**Kick-off: survey aircraft for rental**

A rental firm wants an electric flying-wing survey drone that it can hire out to mapping and inspection crews. The crews change every week and many have never handled one, so it'll be dropped, rained on and landed badly. Plan for 200 a year.

What it must do:
- Carry 1.5 kg of payload. This includes a steadied video camera that sees all round, from the horizon to straight down.
- Fly for 3 hours at about 65 km/h, and reach 100 km/h to get home against wind.
- Take off at 8 kg, span no more than 2.6 m, and come apart into pieces no longer than 1.3 m for the firm's vans.
- Run on 18.5 V lithium packs, which the firm's chargers serve.
- Stand 4 g in gusts.

Launch is from the firm's own catapult, at up to 10 g. Its carriage pulls on two round necks under the aircraft, 8 mm in diameter, 4 mm long and 90 mm apart.

There's no runway. The aircraft must come down on stubble or stones in a small clearing with the camera unharmed, and two people must have it ready again within 30 minutes. It must still come down safely if the main supply to its electronics fails. The depot must be able to renew whatever wears at landing without repairing the structure.

It flies and lands in showers, works up to 3,500 m, and stands in the sun between flights.

The maker is a small drone workshop that assembles at the bench. It has no laminating room, and nobody there is trained in hand lay-up.

**Design reasoning**

The landing shapes this aircraft more than the flying does, so I start there.

**Coming down without hurting the camera**

A camera that looks all round has to hang below the belly, and a wing without a tail needs fins. Mine reach 144 mm below the wing's chord plane. A belly landing, on a skid or under a parachute, puts the camera and fins on the stones first. So the parachute leaves through the belly and the aircraft comes down on its back.

At 9 kg and 5 m/s it brings ½ · 9 · 25 = 113 J. An air bag would absorb that, but the crew would have to repack it as well as the canopy. I use a hollow foam pad on the front hatch, near the centre of mass. About 3,500 mm² of wall crushing at 1.2 MPa gives 4.2 kN, which stops the aircraft in 27 of some 50 mm. With the whole payload, about 10 kg, it takes 30 mm. Contact cement holds the pad, so the depot peels it off and sticks on another.

Those 4.2 kN must not pass through lithium cells. The pad stands over two 6 mm plywood girders. These rest on the battery frame and, by a 6 mm arch, on the 6 mm battery stop, which leads the load into the keels. Shoes 3 mm above the packs catch only the packs' own weight.

The propeller reaches 203 mm from its axis, and the pad's crest stands only 156 mm from that axis. A rigid blade that stopped upright would strike the ground, so the blades fold.

A 0.35 N m servo turns the parachute hook. The lid pulls with about 30 N, so friction at the pin's 12 mm radius needs 0.2 · 30 · 0.012 = 0.07 N m, against 0.15 rated. The pull passes through the servo's axis, so holding takes no torque. A spring compressed by 24.5 mm gives 9 N and tips the lid into the wind. A small backup battery keeps the autopilot and latch alive if the 5 V rail fails.

**Wings that come off**

A one-piece wing is far too long for the van, so it splits at the pod's sides. Each half measures about 1,160 mm corner to corner. A 20 x 16 carbon tube, 1,089 mm long, runs through the pod into both wings, and a 10 mm tube behind it fixes the angle. One M4 screw locks each wing and a keyed plug carries its wiring.

Landing governs these tubes too, because the wings swing on when the pod stops. I estimate 210 N m in the joiner: 210,000 / 464 mm³ = 450 MPa. A 16 x 13 joiner would see over 900 MPa. That tube serves as the swept outer spar, where 330 N at 300 mm gives 99 N m and 436 MPa. A milled aluminium tee joins spar to sleeve. At 4 g the spar carries only 71 N at about 273 mm from the tee, or 19 N m.

The wings are bead foam, moulded with cored cells to save weight. Sealed cells would swell at altitude and in the sun, so those beside each fin breathe through a groove into the elevon gap.

After a landing the aircraft can lean on a wing tip. If the tip were one with the outer panel, the depot would have to cut into the wing to renew it. So the outer 48 mm is a foam cap, held by contact cement on a printed plate 2 mm thick that is bonded to the panel. The depot runs a knife along the plate, which guards the wing's foam, and sticks on another cap.

**Pod and frame**

Glass laminate would make a lighter pod, but this workshop can't lay it up. Printing a 650 mm pod means many joints. I form it from 1.2 mm ASA sheet over plugs, as upper and lower shells, and let a plywood frame carry the loads. The plates are laser-cut, 3 mm or 6 mm thick, with tabs that locate most of them for bonding. Small brackets, ducts and blocks are printed in ASA, which needs no tooling at 200 a year. The camera ball's shells and the turret's cheeks are thin and must close neatly, so they're moulded, with drafted walls.

At 10 g and about 10 kg, with the full payload, each stud takes 490 N. The neck's middle lies 15 mm below the aluminium block that holds the stud: 490 · 15 / 97 mm³ = 76 MPa in the 9.97 mm stainless shank.

**Drives**

The motor sits at the tail, out of the camera's view ahead. At cruise I budget 160 W, of which about 20 W feeds electronics. The shaft then needs about 0.28 N m at 4,100 rpm, against 0.8 rated. Full throttle draws 55 A through an 80 A controller.

Each elevon has about 0.028 m² and a mean chord of 77 mm. At 100 km/h and full throw it needs roughly 473 Pa · 0.028 · 0.077 · 0.3 = 0.3 N m. A 1.2 N m servo with a 15 mm arm and a 20 mm horn gives 1.6 peak and 0.6 rated. A carbon tube keeps the foam from twisting.

The turret's pan and tilt are direct drives of 0.1 N m peak. Swinging 0.6 kg at a radius of about 40 mm up to 120°/s in 0.05 s takes 0.04 N m. A slip ring lets it pan endlessly. Rubber isolators carry it, and snubbers limit its movement to 0.5 mm sideways and 0.8 mm up or down at the posts. The ball clears its opening by 3 mm, but a level lens ring by only about 1.6. Rocking at launch can use up 0.5 + 0.8 · 88 / 55 = 1.8 mm, so the lens must point down at launch and landing.

**Wiring, assembly and service**

Two 16 Ah packs plug into a fused power board under the hatches. Thick leads run aft to the controller, a harness runs forward along the keel to the autopilot, and servo leads follow ducts in the foam. The lead to the latch passes ahead of the lid's opening, clear of the parachute's harness.

The frame is bonded first, with sleeves, stud blocks, turret well and latch. The belly and back follow, then motor, electronics and turret. The front hatch's ribs are bonded while it's locked on the pod, so that the girders really touch their seats.

That hatch comes off at every flight, so it has ten captive quarter-turn studs. The rear one is for the workshop and has nine captive screws. Both close on 5 mm foam tape squeezed to 3.1 mm. The parachute bay has its own walls and roof, so rain in the open bay stays off the boards.

**Against the brief**

- Take-off mass, 8 kg: missed. I estimate 9.2 kg with half the payload aboard, mainly because the foam I can get moulded weighs 150 g/l. Lighter foam helps, but it takes weight from behind the centre of mass, and the main tube keeps the packs from moving aft. So the layout must be balanced anew, with the larger packs and canopy in it. With the whole payload it's about 10 kg, and the wings' foam weighs only 1.6. At the present 204 Wh/kg and 83 g/m², the larger packs and canopy named below add about 1.5 and 0.8 kg more, so I ask the firm whether its 8 kg can rise to 12.3, and further for the packs' reserve.
- 3 hours at 65 km/h: missed by my estimate, and to be tested. The packs hold 592 Wh and the budget needs 480. But 140 W at 60% efficiency gives 84 W, or 4.7 N at 18 m/s, which asks for a lift-to-drag ratio of 19. At a likelier 13 it flies for about 2.6 hours, with nothing left in reserve. At the 12.3 kg named above it needs 9.3 N and draws 9.3 · 18 / 0.6 + 20 = 299 W, so the packs must hold 3 · 299 = 897 Wh plus a reserve. Such packs don't fit between the battery frame and the stop, so that space must grow too.
- 100 km/h: to be tested. The propeller's pitch speed is 129 km/h at 6,500 rpm.
- Payload, 1.5 kg: the front floor is rated for it, and turret and controller use 0.75. Whether the floor also bears the landing's 48 g, with 1.5 · 470 = 700 N, has to be worked out. Slow-flight trim with all of it aboard is to be tested.
- Camera view: all round and straight down are met, since the pan is endless and the tilt runs 20° past plumb. The horizon is missed, since I estimate that the belly shades the top 18°. The turret must hang lower, so that a level lens clears the belly; that costs drag, and the room over the firm's catapult must be checked.
- Span: met, 2.3 m of 2.6. Longest piece: met, 1,160 mm of 1,300. 18.5 V packs: met, with 5 cells of 3.7 V in series.
- Catapult necks: met, 8 x 4 mm at 90 mm. 10 g: the studs hold, with 76 MPa against about 200 at yield. 4 g: half the lift at 10 kg, taken at the middle of the half-span, gives the joiner at most 196 · 0.575 = 113 N m, or 243 MPa, and the spar sees about 85. So the tubes hold if they prove the 450 MPa that landing asks. The plywood round studs and tubes is to be tested.
- Safe descent with the camera unharmed: missed by my estimate, and to be tested. 5 m/s under 4 m² needs a drag coefficient near 1.5. A plain canopy at 0.8 falls at about 6.8 m/s, which asks for some 50 mm of crushing, so the pad would bottom out. For 12.3 kg at 3,500 m it needs a canopy of 2 · 121 / (0.86 · 0.8 · 5²) = 14 m², and more for the packs' reserve, in a larger bay. A drop test must show that the harness's anchorages bear its harder opening, and that the pad can crush by 154 J / 4.2 kN = 37 mm without bottoming out. Even at 5 m/s the stop is 48 g, and the carbon tubes have to prove their 450 MPa in drops.
- Small clearing: not shown. The drift under the canopy has to be worked out from release height and wind.
- Landing without main supply: provided for by the backup battery, to be tested. But this doesn't feed the turret, so a level lens can stay level and strike the rim. The opening must clear it by more than the 1.8 mm of rocking.
- Renewable wear part: met for the pad, which costs some drag. The aircraft can also lean on a wing tip, so each tip has a cap that the depot can renew. Whether stones also wear the foam inboard of it is to be tested.
- 30 minutes' turnaround: to be tested, since the parachute is packed by hand.
- Showers, 3,500 m and sun: to be tested.
- Drops in the crews' hands: not shown; pod and wings need drop tests of their own.

**Open points**

The model below still lacks these changes:
- Canopy and bay: they hold up release, since a pad that bottoms out can crush the cells.
- Packs and the space for them, turret and lighter foam: they hold it up too, and so does the firm's answer on the mass.

design.py (build123d, millimetres) builds the pieces and their assembly, and ends with product, the parts list, where each made piece names the folder of its shop programs. Its other words: bodies: what moves as one, the first standing still; joins: how the copies of a body hold; joints: a tree, each at 0 in the pose drawn; after: joints that move first; holds_by: the pair that keeps a setting, or hand, or load; lifted: off the floor for this move; stops: copies that meet at the end of a range; loops: pins that close a linkage; cables: drawn only; order: each copy with the way it comes from, and how far; show: about six seconds of the product at work; comes_out: pulls right out; in_place: wound, tied or threaded where it sits; yearly: how many are made in a year; spec: the ratings, loads, sizes and flows of such a product; turn: leaves its place by turning; drives: what moves each axis; tools: tool points with their payload; balances: it walks, flies, swims or balances. Part 1 of 5:

FILE: design.py
"""Gryphon 12, a tailless electric survey aircraft.

x runs along the span to the left wing, y aft from the nose, z up from the plane of the root chords.
"""

import math
from bisect import bisect
from functools import cache

from build123d import *


UP, DOWN = 1, -1
LOW = (Align.CENTER, Align.CENTER, Align.MIN)
HIGH = (Align.CENTER, Align.CENTER, Align.MAX)
BOND = 0.1  # glue line
DRAFT, ROOT_FILLET = 2.5, 0.6  # of the mouldings
PLY, THICK_PLY = 3, 6  # birch plywood of the frame
SUNK_HEAD = 6.72  # ISO 10642 M3
WASHER_T = 0.8  # ISO 7089 M4 and ISO 7093 M3

# ---- Wing: a reflexed section, 10% thick, with 2 degrees of washout
HALF_SPAN, ROOT_X, FIN_X = 1150, 190, 704
ROOT_FRONT, ROOT_REAR = 162, 585
UPPER_WEIGHTS = (0.18, 0.23, 0.06, 0)  # fullness of the upper face from nose to tail
LOWER_WEIGHTS = (0.12, 0.05, 0.13, 0.09)
WING_EDGE = 4  # trailing edge, the thinnest that bead foam fills
TIP_CHORD = 90  # shorter sections keep this one's thickness
TIP_X, TIP_PLATE_T = 1100, 2  # from here out the tip is a plate and a renewable cap, since the aircraft can lean on it after a landing
# x, then y and z of the leading and the trailing edge
OUTER_PLAN = [(FIN_X, 391, 721, 1, 4), (820, 454, 754, 0, 6), (920, 516, 783, 0, 8), (1000, 576, 806, 0.5, 9), (1060, 633, 822, 1.5, 9.5),
              (1105, 687, 832, 3, 9.5), (1130, 730, 831, 4.5, 9), (1143, 763, 823, 5.5, 8), (HALF_SPAN, 790, 810, 6.5, 7.5)]
INNER_PLAN = [(ROOT_X, ROOT_FRONT, ROOT_REAR, 0, 0), OUTER_PLAN[0]]
FIN_T, FIN_EDGE, FIN_DEPTH = 4, 1.5, 144
FIN_FRONT = [(411, -26), (448, -53), (500, -84), (585, -120), (670, -138)]
FIN_TOE_Y, FIN_TOE_R = 762, 17
FIN_REAR = [(748, -64), (726, -22)]

# ---- Wing structure
MAIN_Y, MAIN_Z, MAIN_D, MAIN_WALL, MAIN_END = 390, 5.5, 20, 2, 545  # main joiner; 210 N m at a landing give it 450 MPa
REAR_Y, REAR_Z, REAR_D, REAR_WALL, REAR_END = 472, -1.5, 10, 1, 340  # rear joiner
SLEEVE_OVER, SLEEVE_PLAY, JOINER_PLAY = 2, 0.2, 0.3
SPAR_X, SPAR_Y, SPAR_SWEEP, SPAR_D, SPAR_WALL, SPAR_L = 475, 411, 26, 16, 1.5, 540  # swept spar; 100 N m at a landing give it 440 MPa
TEE_FROM, TEE_R, SOCKET_R, TEE_LUG, TEE_EDGE, TEE_CORNER, CAP_T = 465, 13, 10, 12, 8, 4.5, 6  # knuckle from joiner to spar
TEE_BORE, SOCKET_BORE = 7 / 8 * 25.4, 16.5  # a stock reamer and a stock drill, which leave room for the epoxy
# Cored cells in the foam: (x, y, z, width, height) at the mouth and at the blind end
ROOT_CELL = ((ROOT_X, 313, 4, 116, 28.5), (485, 343, 4.5, 52, 20))
FIN_MOUTHS = ((FIN_X, 463, 5.5, 90, 20), (FIN_X, 566, 3, 56, 14))
INNER_CELLS = tuple(zip(FIN_MOUTHS, ((565, 430, 5.5, 20, 17), (520, 553, 2, 26, 8))))
OUTER_CELLS = tuple(zip(FIN_MOUTHS, ((980, 612, 5, 56, 12), (980, 694, 4.5, 36, 6))))
BREATHER_W, BREATHER_DEPTH, BREATHER_ARCH_Z = 5, 3, 15  # a groove against the fin, through which these cells breathe; it is kept free of glue
BREATHER_AT, BREATHER_D, BREATHER_DRAFT = (634, 2), 4, 0.5  # y and z of its outlet, in the gap at the elevon's outer end
TONGUE_Y, TONGUE_Z, TONGUE_W, TONGUE_IN, TONGUE_OUT, LOCK_X = 236, 12, 26, 30, 70, 172  # wing lock
LOCK_JAW, LOCK_SIDE = 8, 4
PLUG_Y, PLUG_Z, PLUG_W, PLUG_H, PLUG_L, PLUG_NOSE, DUCT_Z, DUCT_D = 430, 1, 22, 8, 14, 7, 4, 10  # wing plug and cable duct
LEAD_PLUG_AT, LEAD_PLUG = (-46, 1), (7.8, 26, 2.6)  # the servo's own plug lies beside it in its box

# ---- Elevon
ELEVON_IN, ELEVON_OUT = (298, 542), (661, 626)  # ends of the hinge line
ELEVON_THROW, ELEVON_BEVEL, HINGE_GAP, END_GAP, HINGE_SUNK = 25, 27, 0.8, 2, 1.5
HORN_X, HORN_T, HORN_R, HORN_FOOT, HORN_EYE = 407, 2, 20, 26, 3.5
HINGE_STATIONS = (-85, 60, 225)  # along the hinge line from the horn
LEAF_W, LEAF_L, LEAF_T, KNUCKLE_D, LEAF_PIN = 16, 16, 1, 3, 1.2
HINGE_BLOCK_W, HINGE_BLOCK_Y, HINGE_BLOCK_TOP, HINGE_BLOCK_FOOT = 24, (-22, -2.2), (3, 1.8), -5  # front and rear, about the hinge line
TORQUE_FROM, TORQUE_L, TORQUE_Y, TORQUE_D, TORQUE_WALL = -100, 355, 12, 6, 1  # a tube under the hinges keeps the foam from twisting
TORQUE_Z = -(LEAF_T + TORQUE_D) / 2 - BOND
SERVO_AHEAD, SERVO_ARM, SERVO_SLOPE, ARM_T = 105, 15, 6, 2  # linkage on the upper face
WING_SERVO = dict(length=35.5, width=15, ears=48.5, pitch=42.5, hole=3.2, up=7.5, down=21.7, axis=8.5, collar=(11, 1.5), spline=(5.9, 3.8, 25), screw=3)
LATCH_SERVO = dict(length=22.8, width=12.2, ears=32.3, pitch=27.8, hole=2.4, up=6.8, down=15.9, axis=6.1, collar=(11.6, 4), spline=(4.8, 3, 21), screw=2)
EAR_T, ARM_CROWN = 2.5, 1.2
BOX_X, BOX_Y, BOX_W, BOX_L, BOX_TOP, BOX_FLOOR, BOX_WALL = -21, -9, 62, 76, 8, -9.5, 1.6  # servo box, about the arm's centre
BOX_SCREWS = [(BOX_X, BOX_Y + way * (BOX_L / 2 - 5)) for way in (-1, 1)]
BOX_BASE, BOX_DRAIN_Y, BOX_DRAIN_D = 1.2, 25, 3  # its floor, and a drain behind its middle
COVER_T, POST_T = 2, 8
LINK_PIN, CLEVIS_L, CLEVIS_W, CLEVIS_H, CLEVIS_THREAD, ROD_D = 2, 20, 6, 5, 8, 2
CLIP_GROOVE, CLIP_D, CLIP_T = 1.5, 4, 0.4  # DIN 6799

SKIN, SEAM, POD_EDGE, TAIL_Y, NOSE_BLEND = 1.2, 0.18, 5, 650, 120
# x, then y of the front and the rear edge
POD_PLAN = [(0, 0, 672), (25, 4, 662), (50, 17, 641), (75, 40, 624), (100, 72, 612), (125, 107, 602), (150, 136, 594), (170, 151, 589), (ROOT_X, ROOT_FRONT, ROOT_REAR)]
# y, then how high and how wide the back and the belly swell out of the wing section
HULL = [(0, 52, 130, 20, 112), (120, 68, 130, 30, 110), (260, 84, 128, 30, 102), (400, 88, 118, 25, 84), (520, 68, 86, 20, 58), (600, 50, 56, 18, 39), (680, 38, 34, 18, 25)]
ROUNDNESS = {UP: 0.35, DOWN: 0.55}
# Openings: (y, half width, corner radius) at the front and at the rear
LID = ((272, 104, 30), (486, 92, 30))
FRONT_OPENING = ((66, 86, 60), (420, 86, 6))  # over the packs and their plugs
REAR_OPENING = ((447, 70, 10), (606, 30, 8))
LID_GAP, HATCH_LAP = 0.8, 12
GASKET_W, RETAINER_D, RETAINER_T = 10, 6, 3  # the fasteners' retainers set the gasket's squeeze at 38%; between them 26% are left
HATCH_UNDER = -RETAINER_T - BOND  # as a depth under the pod's outside
HATCH_TOP = HATCH_UNDER - SKIN
STRIP_FOOT, STRIP_TOP, STRIP_BACK, STRIP_END = -5, 10, 2, (178, 166)  # behind the seam of nose and leading edge; the trailing edge is filled with paste
TAIL_NOTCH_Y, TAIL_NOTCH_W = 634, 52  # in the belly, round the motor
# The front hatch comes off for every flight, on quarter-turn fasteners: x, y and the bearing of the opening from there
FASTENER_X, FASTENER_YS = 92, (140, 240, 390)  # none lies beside the packs, which pass close to the rim
FASTENERS = [(0, 60, 90), (0, 426.5, 270)] + [(way * x, y, 90 + way * turn) for x, y, turn in ((72, 80, 45), *[(FASTENER_X, y, 90) for y in FASTENER_YS]) for way in (-1, 1)]
TURN_D, TURN_NECK, TURN_HEAD, TURN_BAR = 4, 2, (8, 2), 1.6  # their studs
JAW_W, JAW_T, JAW_REACH, JAW_TAIL, JAW_LEAF = 10, 0.5, 8.2, 5, 5  # their receptacles
HATCH_SCREWS = [(way * x, y) for x, y in ((65, 443), (64, 496), (49.5, 553), (29, 611)) for way in (-1, 1)] + [(0, 441)]
SCOOP_Y, SCOOP_W, SCOOP_L, SCOOP_H, SCOOP_WALL = 530, 30, 46, 9, 1.6  # cooling inlet, behind the tail frame
VENT_X, VENT_Y, VENT_W, VENT_L, VENT_FOOT, VENT_WALL = 68, 216, 20, 13, 44, 1.2  # ducts down to the radio and the payload controller
HOOD_FROM, HOOD_TO, HOOD_H, VENT_LIP, VENT_MOUTH = 208, 244, 11.5, 3, 14
BUTTON_X, BUTTON_Y, BUTTON_D, BUTTON_L = 135, 320, 16, 26  # main switch on the left, arming button on the right
BUTTONS = [(BUTTON_X, BUTTON_Y), (-BUTTON_X, BUTTON_Y)]
LOCK_HOLE = 9  # over each wing lock
HUMP_TOP, HUMP_FOOT, HUMP_NOTCH_W, HUMP_NOTCH_R = 32, 48, 12, 3.2  # over the main sleeve each root rib rises flush with the back, and is bonded into a notch in it
PITOT_X, PITOT_Z, PITOT_TIP, PITOT_STEP, PITOT_L, PITOT_D, PITOT_SLEEVE = 143, -9, 94, 36, 76, 4, 6
PITOT_SLOT = (136, 166)  # centres of its ends; a drill would leave a feather edge
SADDLE_FROM, SADDLE_TO, SADDLE_W, SADDLE_TOP = 148, 165, 14, -3.5
STUD_X, STUD_Y, STUD_SEAT, STUD_M, STUD_THREAD = 45, 260, -24, 6, 12
STUD_SHANK, STUD_NECK, STUD_HEAD, STUD_KEY = (9.97, 21), (8, 4), (16, 4), (5, 4)  # diameter and length; the neck begins 2 clear of the belly
BLOCK_W, BLOCK_L, BLOCK_FOOT, BLOCK_BORE, BLOCK_PITCH, BLOCK_SCREW_Z, DOUBLER_TO = 25, 20, -32, 10, 15, -17, 64

# ---- Landing: 9 kg come down on the back at 5 m/s, with 113 J. The pad's walls, 3500 mm2 at 1.2 MPa, take that in 27 of their 50 mm, with 4.2 kN.
# Its walls stand over two girders, and these on an arch, the battery stop and the battery frame, so that the blow passes round the packs
GIRDER_X, GIRDER_Z, GIRDER_FROM, GIRDER_STEP, CROSS_RIB_Y = 47, 76, 243, 10, 414.5
CREST_Z, CREST_FROM, RAMP_FROM, RAMP_Z, PAD_FOOT, PAD_LEAN, PAD_EDGE = 165, 340, 244, 119, 88, 8, 8
PAD_HALF, PAD_TO, PAD_SIDE, PAD_WALL, PAD_CORNER = 54.5, 420, 8, 6, 18  # the outline at its foot, which lies under the hatch's surface
EDGE_RIB_X, EDGE_RIB_FROM, EDGE_RIB_H, ARCH_WINDOW = 81.5, 128, 14, (64, 88)  # the window's width and top
SHOE_W, SHOE_L = 26, 104
CROWN_Y, CROWN_D, PAD_VENT = 300, 8, (16, 5)  # air leaves by a hole in the hatch's crown and a notch in the pad's tail, and so does water while it lies on its back

# ---- Frame, by the middle planes of its plates
KEEL_X, KEEL_FROM, KEEL_TO = 91.5, 84, 536
BAY_HALF = KEEL_X - PLY / 2
FLOOR_Z, ROOF_Z = -7.5, 43.5
FLOOR_TOP, FLOOR_UNDER, ROOF_TOP = FLOOR_Z + PLY / 2, FLOOR_Z - PLY / 2, ROOF_Z + PLY / 2
BATTERY_FRAME_Y, BATTERY_STOP_Y, BAY_FRONT_Y, BAY_REAR_Y, TAIL_FRAME_Y, BULKHEAD_Y = 248.5, 374, 402.5, 462.5, 525.5, 624
BULKHEAD_T, BULKHEAD_HALF = THICK_PLY, 44
RAIL_X, RAIL_TOP, RAIL_TAB_Z, RAIL_TAB = 38, (34, 24), 10, 16  # from the tail frame to the bulkhead
TAB, TAB_PLAY = 20, 0.15
FRONT_FLOOR_TABS, BATTERY_FLOOR_TABS, ROOF_TABS = (120, 215), (290, 340), (446,)
FRAME_TABS = {BATTERY_FRAME_Y: ((10, TAB), (44, TAB)), BATTERY_STOP_Y: ((30, TAB),), BAY_FRONT_Y: ((30, TAB),), BAY_REAR_Y: ((20, 14),), TAIL_FRAME_Y: ((2, 7),)}
KEEL_WINDOWS = [(168, 22, 100, 36), (306, 28, 86, 48)]  # y, z, length, height
KEEL_NOTCHES = [(y, 16, floor) for y, floor in zip(FASTENER_YS, (53, 72, 60))] + [(419, 26, 47)]  # y, length, floor: room for the hatch's fasteners, and a cable way
FLOOR_PORT = (58, 98, 26)  # x, y, diameter
FLOOR_WINDOW, TAIL_FLOOR_WINDOW = (72, 24), (28, 46)  # under the autopilot board and the speed controller
LATCH_PORT = (26.5, -27, 9)  # x, z, diameter: between the latch's bracket and a stud's block
TAIL_WINDOW_Z = 67
LEDGE_FROM, LEDGE_TO, LEDGE_LAP, LEDGE_T = 270, 464, 6, 1.8

# ---- Parachute release
LATCH_Y, LATCH_Z, LATCH_THROW, KEEPER_R, HOOK_T, HOOK_R = 286, -21, 70, 12, 5, 17
BRACKET_T, BRACKET_BOSS, BRACKET_FROM, BRACKET_TO, BRACKET_EAR = 5, 4, -32, 28, 7
LATCH_ARM_L, LATCH_ARM_W, LATCH_ARM_T, LATCH_ARM_HUB, LATCH_ARM_ANGLE, HOOK_POCKET = 6.5, 4, 1.5, 7, -75, 1.7  # the servo's own arm, cut short
KEEPER_FROM, KEEPER_TO, KEEPER_L, KEEPER_W, PAD_Z, PIN_D = -24, 12, 20, 14, -39, 3
LID_RIB_Y, LID_RIB_T, LID_RIB_HALF, LID_RIB_H, LID_RIB_END = 380, 4, 86, 10, 3
EYE_X, EYE_Y, EYE_D = -18, 6, 3  # for the cord from the lid to the parachute
LID_TURN, LID_SLOPE, LID_DRAW = 30, 7, 120
LID_TONGUE_HALF, LID_TONGUE_LAP, LID_TONGUE_T, LID_TONGUE_PLAY = 62, 14, 4, 0.3
LID_NOSES = [(0, 24, 6.5), (53, 18, 6), (-53, 18, 6)]  # x, width, length
RISER_W, RISER_T, RISER_ROOM, BRIDLE_D, BRIDLE_Z = 7, 1.2, 20, 5, -15
RING_BORE, RING_WIRE, RING_COLLAR, RING_SHANK = 8, 3, 2.5, 6  # the harness's eye bolts
TRIM_W, TRIM_H, TRIM_WALL = 130, 8, 1.5
CHUTE_FROM = 304
SPRING_Y, SPRING_D, SPRING_WIRE, SPRING_COILS, SPRING_FREE, SPRING_SEAT = 27, 16, 1, 7, 51, 1.5  # 9 N on the lid's centre line, behind the hook
SPRING_L = FLOOR_UNDER - BRACKET_T - PAD_Z + SPRING_SEAT
BRACKET_SCREWS = [(BRACKET_FROM - BRACKET_EAR, 0), (BRACKET_TO - BRACKET_EAR, 0)]

# ---- Turret, about the centre of its ball
TURRET_Y, TURRET_Z, BALL_R, BALL_HALF, CHEEK_GAP, WELL_R = 183, -38, 55, 25, 1, 58
BALL_WALL, BALL_SIDE, BALL_LIP, CHEEK_WALL, WELL_WALL = 2, 2.5, 1.5, 1.6, 1.6
BALL_SCREWS, BALL_JOINT, BALL_SEAT = [(y, z) for y in (-38, 38) for z in (-16, 16)], 15.5, 13
BEZEL_D, BEZEL_BORE, BEZEL_T, BEZEL_SEAT = 44, 31, 5.7, -46.5
BEZEL_GROOVE = (41, 1.4, 3.15)  # diameter, from, width
WINDOW_D, WINDOW_T, WINDOW_SUNK = 34, 2, 0.6
DRAIN_X, DRAIN_Y, DRAIN_D = 35, 3, 7
SCALLOP_X, SCALLOP_R, SCALLOPS = 14.5, 51, ((10, 21), (33, 56))  # two recesses in the ball's front, in degrees below level
GIMBAL_D, GIMBAL_L, GIMBAL_BORE, STATOR_SCREW_R, ROTOR_SCREW_R = 40, 18, 13, 14, 10  # pan and tilt share one motor
YOKE_X, YOKE_T, YOKE_W, YOKE_H, YOKE_PITCH, CHEEK_SCREWS, CHEEK_SEAT = BALL_HALF + GIMBAL_L, 5, 36, 65, 22, (30, 50), 3.5
BEARING_BORE, BEARING_D, BEARING_W, TRUNNION_BORE = 4, 9, 4, 12
BEARING_SEAT = BEARING_D - 0.01
CAMERA_W, CAMERA_FROM, CAMERA_TO, CAMERA_SCREWS, CAMERA_PORT = 40, -30, 34, [(-12, -22), (12, -22)], (-27, 4)
PLATFORM_T, MOUNT_T, RING_SCREW_R, RING_FLANGE = 3, 3, 9.2, 2
BUFFER_AT, BUFFER_D, BUFFER_WAIST, BUFFER_H = 50, 10, 6, 10  # the turret bounces at about 38 Hz, well under the propeller's 68 at cruise
MOUNT_Z = YOKE_H + PLATFORM_T + GIMBAL_L
WELL_TOP = MOUNT_Z - BUFFER_H
BUFFERS = [(x, y) for x in (-BUFFER_AT, BUFFER_AT) for y in (-BUFFER_AT, BUFFER_AT)]
# Snubbers: posts in grommets let the mount move 0.5 sideways and 0.8 up or down, which is 1.8 of the 3 between ball and well
SNUBBERS, POST_D, POST_L, POST_BOSS = [(x, y) for x in (-30, 30) for y in (-55, 55)], 4.5, 7, 11
POST_Z = MOUNT_Z + (MOUNT_T - POST_L) / 2
TILT_RANGE, TILT_OVER, LUG_R, LUG_W, LUG_L = (-90, 20), 5, 13, 2, 16  # a lug on the ball stops it 5 degrees past each end
WEIGHT_R, WEIGHT_BORE, WEIGHT_T = 27, 14, 6  # balances the tilt motor about the pan axis
IMU_SIZE = (14, 14, 4)

# ---- Motor and propeller, from the rear face of its mount
PLATE_T, PLATE_R, PLATE_EDGE, PLATE_SCREWS = 3, 23, 4.5, [(x, z) for x in (-29, 29) for z in (-7, 7)]  # a straight driver passes the motor's can
MOTOR_Y, MOTOR_Z = BULKHEAD_Y + BULKHEAD_T / 2 + PLATE_T, 9
MOTOR_D, MOTOR_CAN, MOTOR_SEAT, MOTOR_SCREW_R, SHAFT_D, SHAFT_L, SEAT_D, FLATS, FLATS_H = 49, 48, 58, 15, 6, 20, 15, 10, 2
HUB_L, HUB_W, HUB_T, HUB_FLOOR, FOLD_R, FORK_FROM, ROOT_W, ROOT_R = 54, 15, 12, 1.5, 21, 16.4, 8, 4.5
FORK_W, FORK_RELIEF = ROOT_W + 0.2, 3
FORK_CORNER = FORK_FROM + FORK_RELIEF / math.sqrt(8), FORK_W / 2 - FORK_RELIEF / math.sqrt(8)
SPINNER_D, SPINNER_L, SPINNER_BARREL, SPINNER_THREAD, SPINNER_PILOT, TOMMY_Z = 15, 22, 9, 11, 14, 12.4
PROP_PITCH, BLADE_FOLD = 330, 90  # 16 x 13 inch
PIVOT_L, PIVOT_SHANK = 20, 14  # each blade pulls with 700 N, on a plain shank
BLADE = [(34, 9, 6), (48, 16, 4.6), (70, 25, 3.8), (100, 31, 3.2), (135, 29, 2.6), (165, 22, 2), (188, 13, 1.4), (203, 3, 0.8)]  # radius, chord, thickness

# ---- Equipment
PACK_L, PACK_W, PACK_H, PACK_Y, LEAD_X, STRAP_X, STRAP_W, STRAP_T = 168, 55, 72, 307, 22, 72, 20, 1.5
CUSHION_SIZE = (116, 10, 40)  # the soft cushion leaves each pack 3.5 for its tolerance and for swelling
LOOP_W, LOOP_SPAN, LOOP_H, LOOP_T = 20, 44, 17, 1.2
MAT_T = 2
PACK_Z = FLOOR_TOP + MAT_T
BOARD_T, SPACER_H = 1.6, 6
POWER_BOARD, POWER_Y, POWER_HOLES = (116, 84), 449, [(x, y) for y in (-37.5, 37.5) for x in (-36, 36)]
PILOT_BOARD, PILOT_Y, PILOT_HOLES = (76, 48), 94, [(x, y) for x in (-24, 24) for y in (-19.5, 19.5)]
# Where the sockets' mouths lie on the boards' edges
POWER_SOCKETS = {"front pack": (LEAD_X, -42), "rear pack": (-LEAD_X, -42), "motor": (0, 51.6), "throttle": (22, 42), "harness": (-58, 5), "left servo": (58, 27), "right servo": (-58, 27),
                 "switch": (58, -32), "arming": (-58, -32)}
PILOT_SOCKETS = {"harness": (-38, -11), "latch": (-38, 6), "radio": (-38, 17), "airspeed": (38, -12), "switch": (38, 2), "payload": (38, 16), "receiver": (7, -24), "backup": (-10, -24)}
XT60_PITCH, XT90_PITCH = 7.2, 10.9
UNIT_X, UNIT_Y, UNIT_SIZE, UNIT_PITCH = 73, 182, (18, 76, 46), 88
ESC_Y, ESC_SIZE, ESC_PITCH, LUG_T = 567, (36, 56, 16), 68, 1.5
GNSS_Y, GNSS_D, GNSS_H = 36, 38, 13
BACKUP_X, BACKUP_Y, BACKUP_SIZE = -44, 54, (30, 22, 14)
AIRSPEED_Y, AIRSPEED_Z = 235, 24
AERIAL_X, AERIAL_Y, AERIAL_L, JACK_D, JACK_PITCH, JACK_FLATS, JACK_OUT, JACK_IN, JACK_GRIP = 165, 290, 96, 6.35, 0.706, 8, 9, 12, 5  # upright whips on SMA jacks, 1/4-36
AERIALS = [(AERIAL_X, AERIAL_Y), (-AERIAL_X, AERIAL_Y)]
ANCHOR_D, ANCHOR_H, DOME_H, LARGE_ANCHOR = 11, 4, 7.5, (12, 5)
GROMMET_BORE, GROMMET_HOLE, GROMMET_D, PHASE_R = 5.5, 8, 11, 18


# ======================================================================== Surfaces


def spread(first, last, count):
    return [first + (last - first) * k / (count - 1) for k in range(count)]


def polar(radius, degrees):
    return radius * math.cos(math.radians(degrees)), radius * math.sin(math.radians(degrees))


def cross(radius):
    """Four holes on a circle, at 45 degrees."""
    return [polar(radius, 45 + 90 * k) for k in range(4)]


def crossing(function, low, high):
    """Where a function changes its sign."""
    for _ in range(24):
        middle = (low + high) / 2
        low, high = (middle, high) if function(middle) * function(low) > 0 else (low, middle)
    return low


def fair(rows):
    """The batten curve through a table: it gives the other columns at any value of the first."""
    keys, *columns = zip(*rows)
    steps = [b - a for a, b in zip(keys, keys[1:])]
    bends = [[0.0] * len(keys) for _ in columns]
    for values, bend in list(zip(columns, bends)) * 40:
        for i, (g, h) in enumerate(zip(steps, steps[1:]), 1):
            kink = (values[i + 1] - values[i]) / h - (values[i] - values[i - 1]) / g
            bend[i] = (6 * kink - g * bend[i - 1] - h * bend[i + 1]) / (2 * (g + h))

    @cache
    def at(key):
        i = min(max(bisect(keys, key) - 1, 0), len(steps) - 1)
        b = (key - keys[i]) / steps[i]
        a = 1 - b
        return [a * v[i] + b * v[i + 1] + ((a**3 - a) * m[i] + (b**3 - b) * m[i + 1]) * steps[i] ** 2 / 6 for v, m in zip(columns, bends)]

    return at


def curve(points):
    return Edge.make_spline(points, parameters=list(range(len(points))))


def aerofoil(share, side):
    """Height of one face over the chord line, in chords."""
    weights = UPPER_WEIGHTS if side == UP else LOWER_WEIGHTS
    return math.sqrt(share) * (1 - share) * sum(w * math.comb(3, i) * share**i * (1 - share) ** (3 - i) for i, w in enumerate(weights))


inner_plan = fair(INNER_PLAN)
outer_plan = fair([(-math.sqrt(HALF_SPAN + 2 - x), *edges) for x, *edges in OUTER_PLAN])  # an elliptic tip
pod_plan = fair([(-x, *edges) for x, *edges in POD_PLAN[:0:-1]] + POD_PLAN)
hull = fair(HULL)
POD_STATIONS = [(ROOT_X + 10) * (0.7 * u + 0.3 * u**3) for u in spread(-1, 1, 57)]


def wing_point(x, share, side):
    front, rear, z_front, z_rear = inner_plan(x) if x <= FIN_X else outer_plan(-math.sqrt(HALF_SPAN + 2 - x))
    height = max(rear - front, TIP_CHORD) * aerofoil(share, side) + share * WING_EDGE / 2
    return Vector(x, front + share * (rear - front), z_front + share * (z_rear - z_front) + side * height)


def wing_z(x, y, side):
    front, rear = inner_plan(x)[:2]
    return wing_point(x, (y - front) / (rear - front), side).Z


def wing_line(x, side):
    return [wing_point(x, u * u, side) for u in spread(0, 1, 17)]


def wing_section(x):
    upper, lower = wing_line(x, UP), wing_line(x, DOWN)
    return Wire([curve(upper), Edge.make_line(upper[-1], lower[-1]), curve(lower[::-1])])


def pod_point(x, turn, side):
    """The pod's outside; turn runs from 0 at the front edge to pi at the rear edge."""
    front, rear = pod_plan(x)
    share = (1 - math.cos(turn)) / 2
    ahead, behind = share * (rear - front), (1 - share) * (rear - front)
    rise, width = hull(front + ahead)[:2] if side == UP else hull(front + ahead)[2:]
    across = math.exp(-ROUNDNESS[side] * (x / width) ** 2 - (1 - ROUNDNESS[side]) * (x / width) ** 4) * (1 - (x / ROOT_X) ** 6)
    height = (ROOT_REAR - ROOT_FRONT) * aerofoil(share, side) + share * POD_EDGE / 2 + rise * across * math.sqrt(math.tanh(ahead / NOSE_BLEND))
    return Vector(x, front + ahead, side * max(height * math.sqrt(math.tanh(4 * behind / POD_EDGE)), SEAM / 2))


@cache
def pod_normal(x, turn, side):
    across = pod_point(x + 0.1, turn, side) - pod_point(x - 0.1, turn, side)
    along = pod_point(x, turn + 0.001, side) - pod_point(x, turn - 0.001, side) if 0 < turn < math.pi else Vector(0, 0, side * math.cos(turn))
    return across.cross(along).normalized() * side


def skin_point(x, turn, side, depth):
    """The surface that lies depth under the pod's outside."""
    normal = pod_normal(x, turn, side)
    return pod_point(x, turn, side) - Vector(0, normal.Y, normal.Z) * (depth / (1 - normal.X**2))


def skin_line(x, side, depth):
    return [skin_point(x, math.pi * (k / 56), side, depth) for k in range(57)]


def turn_at(x, y):
    front, rear = pod_plan(x)
    return math.acos(1 - 2 * (y - front) / (rear - front))


def skin_z(x, y, side, depth):
    aim = y
    for _ in range(4):
        point = skin_point(x, turn_at(x, aim), side, depth)
        aim += y - point.Y
    return point.Z


def seat(x, y, depth, radius, way):
    """Where a flat disc rests on the back's surface of that depth, from outside (UP) or inside (DOWN). Its z points away from the skin."""
    normal = pod_normal(x, turn_at(x, y), UP)
    plane = Plane(pod_point(x, turn_at(x, y), UP) - normal * depth, x_dir=Vector(0, 1, 0).cross(normal), z_dir=normal * way)
    rim = [plane.from_local_coords(polar(r, 45 * k)) for r in (radius / 2, radius) for k in range(8)]
    return plane.offset(max((skin_z(p.X, p.Y, UP, depth) - p.Z) * plane.z_dir.Z for p in rim)).location


def band(first, second):
    """The closed section between two lines."""
    return Wire([curve(first), Edge.make_line(first[-1], second[-1]), curve(second[::-1]), Edge.make_line(second[0], first[0])])


@cache
def pod_skin(side):
    return Solid.make_loft([band(skin_line(x, side, 0), skin_line(x, side, SKIN)) for x in POD_STATIONS])


def patch_line(x, side, depth, first, last):
    front, rear = pod_plan(x)
    ends = turn_at(x, max(first, front + 6)), turn_at(x, min(last, rear - 6))
    return [skin_point(x, turn, side, depth) for turn in spread(*ends, 25)]


def skin_patch(side, outer, inner, half, first, last):
    """A layer of the pod's surface between two depths, out to x = half, from y = first to last."""
    return Solid.make_loft([band(patch_line(x, side, outer, first, last), patch_line(x, side, inner, first, last)) for x in spread(-half, half, 2 * round(half / 5) + 1)])


def opening(ends, grow=0):
    """Outline of a hatch in plan, at z = 0."""
    (front, front_half, front_r), (rear, rear_half, rear_r) = ends
    with BuildSketch() as outline:
        Polygon((-front_half, front), (front_half, front), (rear_half, rear), (-rear_half, rear), align=None)
        fillet(outline.vertices().group_by(Axis.Y)[0], front_r)
        fillet(outline.vertices().group_by(Axis.Y)[-1], rear_r)
        if grow:
            offset(amount=grow)
    return outline.sketch


def frame_edge(y, half, side, gap=BOND, thickness=PLY):
    """Edge of a cross frame that lies against the skin, from right to left."""
    return [(x, side * min(side * skin_z(x, y + face, side, SKIN + gap) for face in (-thickness / 2, thickness / 2))) for x in spread(-half, half, 25)]


def long_edge(x, first, last, side, gap=BOND, thickness=PLY):
    """Edge of a lengthwise plate that lies against the skin, from front to rear."""
    return [(y, side * min(side * skin_z(x + face, y, side, SKIN + gap) for face in (-thickness / 2, thickness / 2))) for y in spread(first, last, 40)]


def between(lower, upper):
    """A plate's outline: two lines of points, closed at both ends."""
    with BuildSketch() as outline:
        with BuildLine():
            for edge in (lower, upper):
                Spline(*edge) if len(edge) > 2 else Line(*edge)
            Line(lower[0], upper[0])
            Line(lower[-1], upper[-1])
        make_face()
    return outline.sketch


# ======================================================================== Places


def at_x(x):
    return Plane.YZ.offset(x).location


def at_y(y):
    return Plane.XZ.offset(-y).location


def pair(place, symmetric="Z"):
    """A place on the left side and its twin on the right, for a piece that is symmetric across that axis of its own."""
    plane = Plane(place)
    origin, x_dir, z_dir = (Vector(-v.X, v.Y, v.Z) for v in (plane.origin, plane.x_dir, plane.z_dir))
    return [place, Plane(origin, x_dir=x_dir * (-1 if symmetric == "X" else 1), z_dir=z_dir * (-1 if symmetric == "Z" else 1)).location]


def other_hand(piece):
    with BuildPart() as right:
        add(piece)
        mirror(about=Plane.YZ, mode=Mode.REPLACE)
    return right.part


DATUM = Pos(0, 0, FIN_DEPTH)
FLIP = Rot(180, 0, 0)
hinge_in, hinge_out = (Vector(x, y, wing_z(x, y, UP) - HINGE_SUNK) for x, y in (ELEVON_IN, ELEVON_OUT))
hinge_way = (hinge_out - hinge_in).normalized()
HINGE = Plane(hinge_in + hinge_way * ((HORN_X - hinge_in.X) / hinge_way.X), x_dir=hinge_way, z_dir=hinge_way.cross(Vector(0, 0, 1).cross(hinge_way))).location
SERVO_AXIS = HINGE * Pos(0, -SERVO_AHEAD, HORN_R - SERVO_ARM)
SERVO_BOX = SERVO_AXIS * Rot(-SERVO_SLOPE, 0, 0)
ARM_Z = WING_SERVO["up"] + WING_SERVO["collar"][1] + WING_SERVO["spline"][1] + ARM_CROWN - ARM_T / 2  # the arm's middle plane over the ears
TORQUE_TUBE = HINGE * Pos(0, TORQUE_Y, TORQUE_Z) * at_x(TORQUE_FROM)
SPAR = Pos(SPAR_X, SPAR_Y, MAIN_Z) * Rot(0, 0, SPAR_SWEEP) * at_x(0)
SPLINE_X = HOOK_POCKET - HOOK_T / 2 - ARM_CROWN  # the end of the latch servo's spline
LATCH_EARS_X = SPLINE_X - (LATCH_SERVO["up"] + LATCH_SERVO["collar"][1] + LATCH_SERVO["spline"][1])
LATCH = Pos(0, LATCH_Y, LATCH_Z)
KEEPER = LATCH * Pos(0, 0, -KEEPER_R)
LID_SILL = Pos(0, LID[1][0] + LID_GAP, skin_z(0, LID[1][0] + LID_GAP, DOWN, SKIN + LID_TONGUE_PLAY / 2))  # the opening's rear edge, on which the lid tips
TURRET = Pos(0, TURRET_Y, TURRET_Z)
MOTOR = Plane((0, MOTOR_Y, MOTOR_Z), x_dir=(1, 0, 0), z_dir=(0, 1, 0)).location
FOLD_Z = MOTOR_SEAT + HUB_FLOOR + ROOT_R
PHASE_HOLES = [polar(PHASE_R, angle) for angle in (0, 90, 180)]
POWER_Z, PILOT_Z = ROOF_TOP + SPACER_H, FLOOR_TOP + SPACER_H
BLOCK_SCREWS = [(way * STUD_X + step * BLOCK_PITCH / 2, BLOCK_SCREW_Z) for way in (1, -1) for step in (-1, 1)]
UNIT_SCREWS = [(way * UNIT_X, UNIT_Y + step * UNIT_PITCH / 2) for way in (1, -1) for step in (-1, 1)]
ESC_SCREWS = [(0, ESC_Y + step * ESC_PITCH / 2) for step in (-1, 1)]
POWER_SCREWS = [(x, POWER_Y + y) for x, y in POWER_HOLES]
PILOT_SCREWS = [(x, PILOT_Y + y) for x, y in PILOT_HOLES]


def fastener_seats(depth):
    """Their x points at the hatch's opening."""
    return [seat(x, y, depth, 1, UP) * Rot(0, 0, bearing) for x, y, bearing in FASTENERS]


def ear_holes(servo):
    """Along the case, from the output."""
    return [servo["axis"] - servo["length"] / 2 + way * servo["pitch"] / 2 for way in (-1, 1)]


# ======================================================================== Pod skin


def half_shell(side):
    with BuildPart() as shell:
        add(pod_skin(side))
        for cut in (Plane.XZ.offset(-TAIL_Y), Plane.YZ.offset(BOND - ROOT_X), Plane.ZY.offset(BOND - ROOT_X)):
            split(bisect_by=cut)
    return shell.part


def back_openings():
    """For the hatches, the wing lock screws and the root ribs' humps"""
    notch_x = ROOT_X - PLY - BOND + HUMP_NOTCH_W / 2
    with BuildSketch() as openings:
        add([opening(FRONT_OPENING), opening(REAR_OPENING)])
        with Locations((LOCK_X, TONGUE_Y), (-LOCK_X, TONGUE_Y)):
            Circle(LOCK_HOLE / 2)
        with Locations((notch_x, MAIN_Y), (-notch_x, MAIN_Y)):
            RectangleRounded(HUMP_NOTCH_W, HUMP_FOOT, HUMP_NOTCH_R)
    return openings.sketch


FASTENER_HOLES, SCREW_HOLE, TURN_HOLE = [(x, y) for x, y, _ in FASTENERS], 3.6, TURN_D + 0.6
BACK_HOLES = [(HATCH_SCREWS, SCREW_HOLE), (FASTENER_HOLES, TURN_HOLE), (AERIALS, 6.5), (BUTTONS, BUTTON_D + 0.5)]


def make_upper_shell():
    with BuildPart() as shell:
        add(half_shell(UP))
        extrude(back_openings(), amount=150, mode=Mode.SUBTRACT)
        for places, diameter in BACK_HOLES:
            with Locations(*[seat(x, y, 0, 1, UP) for x, y in places]):
                Cylinder(diameter / 2, 8, mode=Mode.SUBTRACT)
    return shell.part


def belly_openings():
    with BuildSketch() as openings:
        add(opening(LID, LID_GAP))
        with Locations((0, TURRET_Y)):
            Circle(WELL_R)
        with Locations((STUD_X, STUD_Y), (-STUD_X, STUD_Y)):
            Circle(BLOCK_BORE / 2 + 0.3)
        with Locations((0, TAIL_NOTCH_Y)):
            RectangleRounded(TAIL_NOTCH_W, 2 * (TAIL_Y - TAIL_NOTCH_Y), 6, align=(Align.CENTER, Align.MIN))
    return openings.sketch


def make_lower_shell():
    with BuildPart() as shell:
        add(half_shell(DOWN))
        extrude(belly_openings(), amount=-80, mode=Mode.SUBTRACT)
        with BuildSketch():
            with Locations((PITOT_X, sum(PITOT_SLOT) / 2)):
                SlotCenterToCenter(PITOT_SLOT[1] - PITOT_SLOT[0], PITOT_SLEEVE + 2 * BOND, rotation=90)
        extrude(amount=-30, mode=Mode.SUBTRACT)
    return shell.part


@cache
def make_left_seam_strip():
    """Bonded into the belly's front edge; the back is lowered over it, so that both lap on it"""
    def inside(x, z):
        side = UP if z > 0 else DOWN
        return skin_point(x, crossing(lambda turn: skin_point(x, turn, side, SKIN + BOND).Z - z, 0.005, 1), side, SKIN + BOND).Y, z

    with BuildPart() as strip:
        for x in spread(BOND, STRIP_END[0], 25):
            points = [inside(x, z) for z in spread(STRIP_FOOT, STRIP_TOP, 8)]
            with BuildSketch(Plane.YZ.offset(x)):
                with BuildLine():
                    add(curve(points))
                    Polyline(points[-1], *[(y + STRIP_BACK, z) for y, z in (points[-1], points[0])], points[0])
                make_face()
        loft()
        split(bisect_by=Plane.XZ.offset(-STRIP_END[1]))
    return strip.part


def make_right_seam_strip():
    return other_hand(make_left_seam_strip())


def make_pitot_saddle():
    """Bonded over the slot from inside; it aims the probe"""
    with BuildPart() as saddle:
        for x in (PITOT_X - SADDLE_W / 2, PITOT_X + SADDLE_W / 2):
            with BuildSketch(Plane.YZ.offset(x)):
                Polygon(*[(y, skin_z(x, y, DOWN, SKIN + BOND / 2)) for y in (SADDLE_FROM, SADDLE_TO)], (SADDLE_TO, SADDLE_TOP), (SADDLE_FROM, SADDLE_TOP), align=None)
        loft(ruled=True)
        with BuildSketch(Plane.XZ.offset(-SADDLE_FROM)):
            with Locations((PITOT_X, PITOT_Z - 5)):
                SlotCenterToCenter(10, PITOT_SLEEVE + 2 * BOND, rotation=90)
        extrude(amount=SADDLE_FROM - SADDLE_TO, mode=Mode.SUBTRACT)
    return saddle.part


def cover_patch(ends, side, outer, inner):
    (front, half, _), (rear, *_) = ends
    return skin_patch(side, outer, inner, half + HATCH_LAP + 8, front - HATCH_LAP - 10, rear + HATCH_LAP + 10)


def hatch(ends, holes, diameter):
    """A cover that laps over the rim of its opening"""
    with BuildPart() as cover:
        add(cover_patch(ends, UP, HATCH_TOP, HATCH_UNDER))
        extrude(opening(ends, HATCH_LAP), amount=150, mode=Mode.INTERSECT)
        with Locations(*[seat(x, y, 0, 1, UP) for x, y in holes]):
            Cylinder(diameter / 2, 14, mode=Mode.SUBTRACT)
    return cover.part


def vent_outline(grow):
    with BuildSketch() as outline:
        with Locations((VENT_X, VENT_Y)):
            RectangleRounded(VENT_W + 2 * grow, VENT_L + 2 * grow, 3.4 + grow)
    return outline.sketch


def hatch_ports(play):
    with BuildSketch() as ports:
        add(vent_outline(play))
        mirror(about=Plane.YZ)
    return ports.sketch


def make_front_hatch():
    with BuildPart() as cover:
        add(hatch(FRONT_OPENING, FASTENER_HOLES, TURN_HOLE))
        extrude(hatch_ports(BOND), amount=150, mode=Mode.SUBTRACT)
        with Locations(seat(0, CROWN_Y, 0, 1, UP)):
            Cylinder(CROWN_D / 2, 14, mode=Mode.SUBTRACT)
    return cover.part


def gasket(ends, screws):
    """Foam tape on the rim of an opening."""
    with BuildPart() as tape:
        add(cover_patch(ends, UP, HATCH_TOP + BOND, -BOND / 2))
        extrude(opening(ends, (HATCH_LAP + GASKET_W) / 2), amount=150, mode=Mode.INTERSECT)
        extrude(opening(ends, (HATCH_LAP - GASKET_W) / 2), amount=150, mode=Mode.SUBTRACT)
        with Locations(*[seat(x, y, 0, 1, UP) for x, y in screws]):
            Cylinder(RETAINER_D / 2 + BOND, 14, mode=Mode.SUBTRACT)
    return tape.part


def make_front_gasket():
    return gasket(FRONT_OPENING, FASTENER_HOLES)


def make_rear_gasket():
    return gasket(REAR_OPENING, HATCH_SCREWS)


def over_hatch(half, corners):
    """A solid across a scoop's width; each corner is y and a height over the hatch."""
    with BuildPart() as body:
        for x in (VENT_X - half, VENT_X + half):
            with BuildSketch(Plane.YZ.offset(x)):
                Polygon(*[(y, skin_z(x, y, UP, HATCH_TOP) + height) for y, height in corners], align=None)
        loft(ruled=True)
    return body.part


@cache
def make_left_cooling_scoop():
    """Blows 1.6 litres a second down on the fins of the unit under it, which then stays 20 K over the air. Drops fly on over the duct's lip and out by the slit in the tail"""
    def hood(inset):
        return over_hatch(VENT_W / 2 - inset, [(HOOD_FROM - inset, -4), (HOOD_TO + inset, -4), (HOOD_TO + inset, VENT_LIP - 1.5 * inset + 0.5), (VENT_Y + VENT_L / 2, HOOD_H - 1.2 * inset), (HOOD_FROM - inset, HOOD_H - 1.2 * inset)])

    chute = Plane(Pos(VENT_X, VENT_Y - VENT_L / 2 + 2, VENT_FOOT) * Rot(45, 0, 0))  # turns the air forward, along the fins
    with BuildPart() as passage:
        extrude(Plane.XY.offset(VENT_FOOT + VENT_WALL) * vent_outline(-VENT_WALL), amount=90)
        with Locations((VENT_X, VENT_Y - VENT_L / 2, VENT_FOOT + VENT_WALL)):
            Box(VENT_W - 2 * VENT_WALL, VENT_L, VENT_MOUTH, align=LOW)
        split(bisect_by=chute.offset(VENT_WALL))
    with BuildPart() as duct:
        extrude(Plane.XY.offset(VENT_FOOT) * vent_outline(0), amount=90)
        split(bisect_by=chute)
        add(over_hatch(VENT_W, [(HOOD_FROM, VENT_LIP + 2), (HOOD_TO, VENT_LIP + 2), (HOOD_TO, 80), (HOOD_FROM, 80)]), mode=Mode.SUBTRACT)
        add(passage.part, mode=Mode.SUBTRACT)
    with BuildPart() as scoop:
        add(hood(0))
        add(hood(VENT_WALL), mode=Mode.SUBTRACT)
        add(skin_patch(UP, HATCH_TOP - BOND, 14, VENT_X + VENT_W, HOOD_FROM - 10, HOOD_TO + 10), mode=Mode.SUBTRACT)
        add(duct.part)
    return scoop.part


def make_right_cooling_scoop():
    return other_hand(make_left_cooling_scoop())


def scoop_port():
    with BuildSketch() as port:
        with Locations((0, SCOOP_Y + SCOOP_L / 2)):
            RectangleRounded(SCOOP_W - 8, SCOOP_L - 18, 5)
    return port.sketch


def make_rear_hatch():
    with BuildPart() as cover:
        add(hatch(REAR_OPENING, HATCH_SCREWS, SCREW_HOLE))
        extrude(scoop_port(), amount=150, mode=Mode.SUBTRACT)
    return cover.part


def make_air_scoop():
    """Leads air over the sealed speed controller and out past the motor; the tail frame keeps its water from the boards"""
    crown, tail = (skin_z(0, y, UP, HATCH_TOP) for y in (SCOOP_Y, SCOOP_Y + SCOOP_L))
    with BuildPart() as scoop:
        for inset, mode in ((0, Mode.ADD), (SCOOP_WALL, Mode.SUBTRACT)):
            with BuildSketch(Plane.YZ) as side:
                with BuildLine():
                    top = Spline((SCOOP_Y - inset, crown + SCOOP_H - inset), (SCOOP_Y + SCOOP_L - inset, tail + 2 - inset), tangents=((1, -0.1), (1, -0.6)), tangent_scalars=(0.9, 0.9))
                    Polyline(top @ 1, (SCOOP_Y + SCOOP_L - inset, tail - 6 - inset), (SCOOP_Y - inset, tail - 6 - inset), top @ 0)
                make_face()
            extrude(side.sketch, amount=SCOOP_W / 2 - inset, both=True, mode=mode)
            if not inset:
                fillet(scoop.edges().filter_by(GeomType.BSPLINE), 2)
        add(skin_patch(UP, HATCH_TOP - BOND, 14, SCOOP_W, SCOOP_Y - 10, SCOOP_Y + SCOOP_L + 10), mode=Mode.SUBTRACT)
    return scoop.part


def make_parachute_lid():
    with BuildPart() as lid:
        add(cover_patch(LID, DOWN, 0, SKIN))
        extrude(opening(LID), amount=-80, mode=Mode.INTERSECT)
    return lid.part


# ======================================================================== Landing pad and the front hatch's frame


def pad_body(side, wall):
    """The pad's outside, or its hollow within walls of these thicknesses."""
    with BuildPart() as body:
        with BuildSketch(Plane.XY.offset(PAD_FOOT)):
            with Locations((0, PAD_TO - wall)):
                RectangleRounded(2 * (PAD_HALF - side), PAD_TO - RAMP_FROM - 3 * wall, PAD_CORNER - wall, align=(Align.CENTER, Align.MAX))
        extrude(amount=CREST_Z - PAD_FOOT + 1, taper=PAD_LEAN)
        with BuildSketch(Plane.YZ):
            with BuildLine():
                ramp = TangentArc((CREST_FROM, CREST_Z - wall), (RAMP_FROM, RAMP_Z - 1.6 * wall), tangent=(-1, 0))
                Polyline(ramp @ 1, (RAMP_FROM, PAD_FOOT), (PAD_TO, PAD_FOOT), (PAD_TO, CREST_Z - wall), ramp @ 0)
            make_face()
        extrude(amount=PAD_HALF, both=True, mode=Mode.INTERSECT)
        fillet(body.faces().filter_by(lambda face: face.normal_at().Z > 0.5).edges().filter_by(lambda edge: abs(edge.center().Y - CREST_FROM) > 0.1), max(PAD_EDGE - wall, 3))
    return body.part

def pad_core():
    """The hollow, and the notch that vents it."""
    width, height = PAD_VENT
    with BuildPart() as core:
        add(pad_body(PAD_SIDE, PAD_WALL))
        with BuildSketch(Plane.XZ.offset(-PAD_TO)) as notch:
            with Locations((0, skin_z(0, PAD_TO - PAD_WALL, UP, HATCH_TOP) + height)):
                Trapezoid(width, 2 * height, 80, align=(Align.CENTER, Align.MAX))
            fillet(notch.vertices().group_by(Axis.Y)[-1], 3)
        extrude(amount=3 * PAD_WALL)
    return core.part


def pad_seat():
    return skin_patch(UP, HATCH_TOP - BOND, 30, PAD_HALF + 30, RAMP_FROM - 30, PAD_TO + 30)


def make_landing_pad():
    """A hollow hump of foam. It is stuck on with contact cement, and peeled off and renewed when it no longer springs back."""
    with BuildPart() as pad:
        add(pad_body(0, 0))
        add(pad_core(), mode=Mode.SUBTRACT)
        add(pad_seat(), mode=Mode.SUBTRACT)
    return pad.part


UNDER_HATCH = HATCH_UNDER - SKIN + BOND  # as a gap under the skin
RIB_HALF, RIB_TO = EDGE_RIB_X - PLY / 2, CROSS_RIB_Y + PLY / 2


def make_hatch_girder():
    """It is bonded into the hatch while this is locked on the pod, so that it stands on the battery frame and the arch on the stop."""
    with BuildPart() as girder:
        with BuildSketch():
            add(between([(GIRDER_FROM, GIRDER_Z), (RIB_TO, GIRDER_Z)], long_edge(GIRDER_X, GIRDER_FROM, RIB_TO, UP, UNDER_HATCH, THICK_PLY)))
            with Locations((CROSS_RIB_Y, GIRDER_Z + GIRDER_STEP)):  # carries the cross rib
                Rectangle(PLY + TAB_PLAY, 40, align=(Align.CENTER, Align.MIN), mode=Mode.SUBTRACT)
        extrude(amount=THICK_PLY / 2, both=True)
    return girder.part


def girder_slots(z, side):
    """Open to that side of a level."""
    with BuildSketch() as slots:
        with Locations((GIRDER_X, z + side * 20), (-GIRDER_X, z + side * 20)):
            Rectangle(THICK_PLY + TAB_PLAY, 40)
    return slots.sketch


def make_hatch_arch():
    """Stands on the battery stop, astride the packs' leads."""
    width, top = ARCH_WINDOW
    with BuildPart() as arch:
        with BuildSketch():
            add(between(level(ROOF_TOP, RIB_HALF), frame_edge(BATTERY_STOP_Y, RIB_HALF, UP, UNDER_HATCH, THICK_PLY)))
            add(girder_slots(GIRDER_Z, UP), mode=Mode.SUBTRACT)
            with Locations((0, ROOF_TOP)):
                RectangleRounded(width, 2 * (top - ROOF_TOP), 12, mode=Mode.SUBTRACT)
        extrude(amount=THICK_PLY / 2, both=True)
    return arch.part


def make_hatch_cross_rib():
    """Under the pad's tail; it also holds the hatch's rear edge down on the gasket."""
    top = frame_edge(CROSS_RIB_Y, RIB_HALF, UP, UNDER_HATCH)
    foot, knee = top[0][1] - EDGE_RIB_H, GIRDER_X + THICK_PLY
    with BuildPart() as rib:
        with BuildSketch():
            add(between(level(foot, RIB_HALF), top))
            Polygon((PLY - RIB_HALF, foot), (RIB_HALF - PLY, foot), (knee, GIRDER_Z), (-knee, GIRDER_Z), align=None, mode=Mode.SUBTRACT)
            add(girder_slots(GIRDER_Z + GIRDER_STEP, DOWN), mode=Mode.SUBTRACT)
        extrude(amount=PLY / 2, both=True)
    return rib.part


def make_hatch_edge_rib():
    """Holds the hatch's side down on the gasket between the fasteners."""
    top = long_edge(EDGE_RIB_X, EDGE_RIB_FROM, RIB_TO, UP, UNDER_HATCH)
    with BuildPart() as rib:
        extrude(between([(y, z - EDGE_RIB_H) for y, z in top], top), amount=PLY / 2, both=True)
    return rib.part


def shoe(thickness):
    with BuildPart() as plate:
        with BuildSketch():
            RectangleRounded(SHOE_W, SHOE_L, 4)
        extrude(amount=-thickness)
    return plate.part


def make_pack_shoe():
    """Under a girder, 3 clear of the packs. When their straps stretch at a landing, the shoes take the packs' own weight, with 0.3 MPa."""
    return shoe(PLY)


def make_shoe_mat():
    return shoe(MAT_T)


# ======================================================================== Frame


def keel_tabs(places):
    """Tabs on both sides of a plate, for the slots of the keels: (place, length) of each."""
    with BuildSketch() as tabs:
        for place, length in places:
            with Locations((KEEL_X, place), (-KEEL_X, place)):
                Rectangle(PLY, length)
    return tabs.sketch


def level(z, half=BAY_HALF):
    return [(-half, z), (half, z)]


def sleeve_holes():
    with BuildSketch() as holes:
        for y, z, joiner in ((MAIN_Y, MAIN_Z, MAIN_D), (REAR_Y, REAR_Z, REAR_D)):
            with Locations((y, z)):
                Circle((joiner + SLEEVE_OVER) / 2 + BOND)
    return holes.sketch


def riser_notches(place, length):
    """The parachute's risers pass round the main sleeve, and swing aft without touching a plate."""
    with BuildSketch() as notches:
        with Locations((STUD_X, place), (-STUD_X, place)):
            RectangleRounded(RISER_ROOM, length, 4)
    return notches.sketch


def make_keel():
    with BuildPart() as keel:
        with BuildSketch():
            add(between(*[long_edge(KEEL_X, KEEL_FROM, KEEL_TO, side) for side in (DOWN, UP)]))
            add(sleeve_holes(), mode=Mode.SUBTRACT)
            for y, z, length, height in KEEL_WINDOWS:
                with Locations((y, z)):
                    RectangleRounded(length, height, 14, mode=Mode.SUBTRACT)
            for y, length, floor in KEEL_NOTCHES:
                with Locations((y, floor)):
                    RectangleRounded(length, 40, 3, align=(Align.CENTER, Align.MIN), mode=Mode.SUBTRACT)
            with Locations(*[(y, FLOOR_Z) for y in FRONT_FLOOR_TABS + BATTERY_FLOOR_TABS], *[(y, ROOF_Z) for y in ROOF_TABS]):
                Rectangle(TAB + TAB_PLAY, PLY + TAB_PLAY, mode=Mode.SUBTRACT)
            for y, tabs in FRAME_TABS.items():
                for z, length in tabs:
                    with Locations((y, z)):
                        Rectangle((THICK_PLY if y == BATTERY_STOP_Y else PLY) + TAB_PLAY, length + TAB_PLAY, mode=Mode.SUBTRACT)
        extrude(amount=PLY / 2, both=True)
    return keel.part


def root_ports():
    """What passes through both ribs of a wing joint."""
    with BuildSketch() as ports:
        add(sleeve_holes())
        with Locations((TONGUE_Y, TONGUE_Z)):
            Rectangle(TONGUE_W + 0.4, PLY + 0.3)
        with Locations((PLUG_Y, PLUG_Z)):
            Rectangle(PLUG_W + 2 * BOND, PLUG_H + 2 * BOND)
    return ports.sketch


def make_root_rib():
    def face(side):
        return [(p.Y, p.Z) for p in skin_line(ROOT_X, side, SKIN + BOND)[1:-7]]

    def over_sleeve(length, depth):
        return [(y, skin_z(ROOT_X, y, UP, depth)) for y in spread(MAIN_Y - length / 2, MAIN_Y + length / 2, 5)]

    with BuildPart() as rib:
        with BuildSketch():
            add(between(face(DOWN), face(UP)))
            add(between(over_sleeve(HUMP_FOOT, 2 * SKIN), over_sleeve(HUMP_TOP, 0)))  # hump
            add(root_ports(), mode=Mode.SUBTRACT)
        extrude(amount=PLY / 2, both=True)
    return rib.part


def make_front_floor():
    def rim(x):
        turn = crossing(lambda t: skin_point(x, t, DOWN, SKIN + BOND).Z - FLOOR_UNDER, 0.01, 1)
        return x, skin_point(x, turn, DOWN, SKIN + BOND).Y

    with BuildPart() as floor:
        with BuildSketch():
            add(between([rim(x) for x in spread(-BAY_HALF, BAY_HALF, 19)], level(BATTERY_FRAME_Y - PLY / 2)))
            add(keel_tabs([(y, TAB) for y in FRONT_FLOOR_TABS]))
            with Locations((0, TURRET_Y)):
                Circle(well_radius(FLOOR_TOP - TURRET_Z) + WELL_WALL + BOND / 2, mode=Mode.SUBTRACT)
            with Locations(FLOOR_PORT[:2], (-FLOOR_PORT[0], FLOOR_PORT[1])):
                Circle(FLOOR_PORT[2] / 2, mode=Mode.SUBTRACT)
            with Locations((0, PILOT_Y)):
                RectangleRounded(*FLOOR_WINDOW, 8, mode=Mode.SUBTRACT)
            with Locations(*PILOT_SCREWS, *UNIT_SCREWS):
                Circle(1.7, mode=Mode.SUBTRACT)
        extrude(amount=PLY / 2, both=True)
    return floor.part


def make_battery_floor():
    front, rear = BATTERY_FRAME_Y + PLY / 2, BAY_FRONT_Y - PLY / 2
    with BuildPart() as floor:
        with BuildSketch():
            add(between(level(front), level(rear)))
            add(keel_tabs([(y, TAB) for y in BATTERY_FLOOR_TABS]))
            with Locations((0, PACK_Y)):
                with GridLocations(2 * STRAP_X, 2 * PACK_W + PLY + 1.5, 2, 2):  # strap slots
                    Rectangle(STRAP_W + 2, PLY + 1.5, mode=Mode.SUBTRACT)
            add(riser_notches(rear, 2 * (rear - BATTERY_STOP_Y) - THICK_PLY), mode=Mode.SUBTRACT)
        extrude(amount=PLY / 2, both=True)
        with Locations(*[(x, LATCH_Y + y, PLY / 2) for x, y in BRACKET_SCREWS]):  # the heads lie flush under the mat
            CounterSinkHole(1.7, SUNK_HEAD / 2, counter_sink_angle=90)
    return floor.part


def make_battery_mat():
    """Keeps the packs off the screws' heads; it lifts out."""
    with BuildPart() as mat:
        Box(PACK_L, 2 * PACK_W, MAT_T, align=LOW)
    return mat.part


def make_battery_frame():
    y = BATTERY_FRAME_Y
    with BuildPart() as frame:
        with BuildSketch():
            add(between(frame_edge(y, BAY_HALF, DOWN), level(GIRDER_Z)))
            add(keel_tabs(FRAME_TABS[y]))
            with Locations((0, 31)):
                with GridLocations(80, 0, 2, 1):
                    RectangleRounded(66, 42, 14, mode=Mode.SUBTRACT)
            with Locations((-LATCH_PORT[0], LATCH_PORT[1])):
                Circle(LATCH_PORT[2] / 2, mode=Mode.SUBTRACT)
            with Locations(*BLOCK_SCREWS):
                Circle(2.25, mode=Mode.SUBTRACT)
        extrude(amount=PLY / 2, both=True)
    return frame.part


def make_stud_doubler():
    """Backs the frame ahead of a stud's block, from the floor down to the skin."""
    edge = frame_edge(BATTERY_FRAME_Y - PLY, DOUBLER_TO, DOWN)[-10:]
    with BuildPart() as doubler:
        with BuildSketch():
            add(between(edge, [(x, FLOOR_UNDER) for x, _ in (edge[0], edge[-1])]))
            with Locations(*BLOCK_SCREWS[:2]):
                Circle(2.25, mode=Mode.SUBTRACT)
            with Locations(LATCH_PORT[:2]):
                Circle(LATCH_PORT[2] / 2, mode=Mode.SUBTRACT)
        extrude(amount=PLY / 2, both=True)
    return doubler.part


def make_battery_stop():
    """Carries the landing out to the keels, and shuts the parachute's bay off from the packs."""
    with BuildPart() as stop:
        with BuildSketch():
            add(between(level(FLOOR_TOP), level(ROOF_TOP)))
            add(keel_tabs(FRAME_TABS[BATTERY_STOP_Y]))
        extrude(amount=THICK_PLY / 2, both=True)
    return stop.part


def make_bay_front_wall():
    with BuildPart() as wall:
        with BuildSketch():
            add(between(level(FLOOR_UNDER), level(ROOF_TOP - PLY)))
            add(keel_tabs(FRAME_TABS[BAY_FRONT_Y]))
            add(riser_notches(FLOOR_UNDER, 2 * (MAIN_Z + MAIN_D / 2 + 4 - FLOOR_UNDER)), mode=Mode.SUBTRACT)
        extrude(amount=PLY / 2, both=True)
    return wall.part


def wall_foot(half, gap):
    """Of the bay's rear wall, over the lid."""
    return frame_edge(BAY_REAR_Y, half, DOWN, gap)
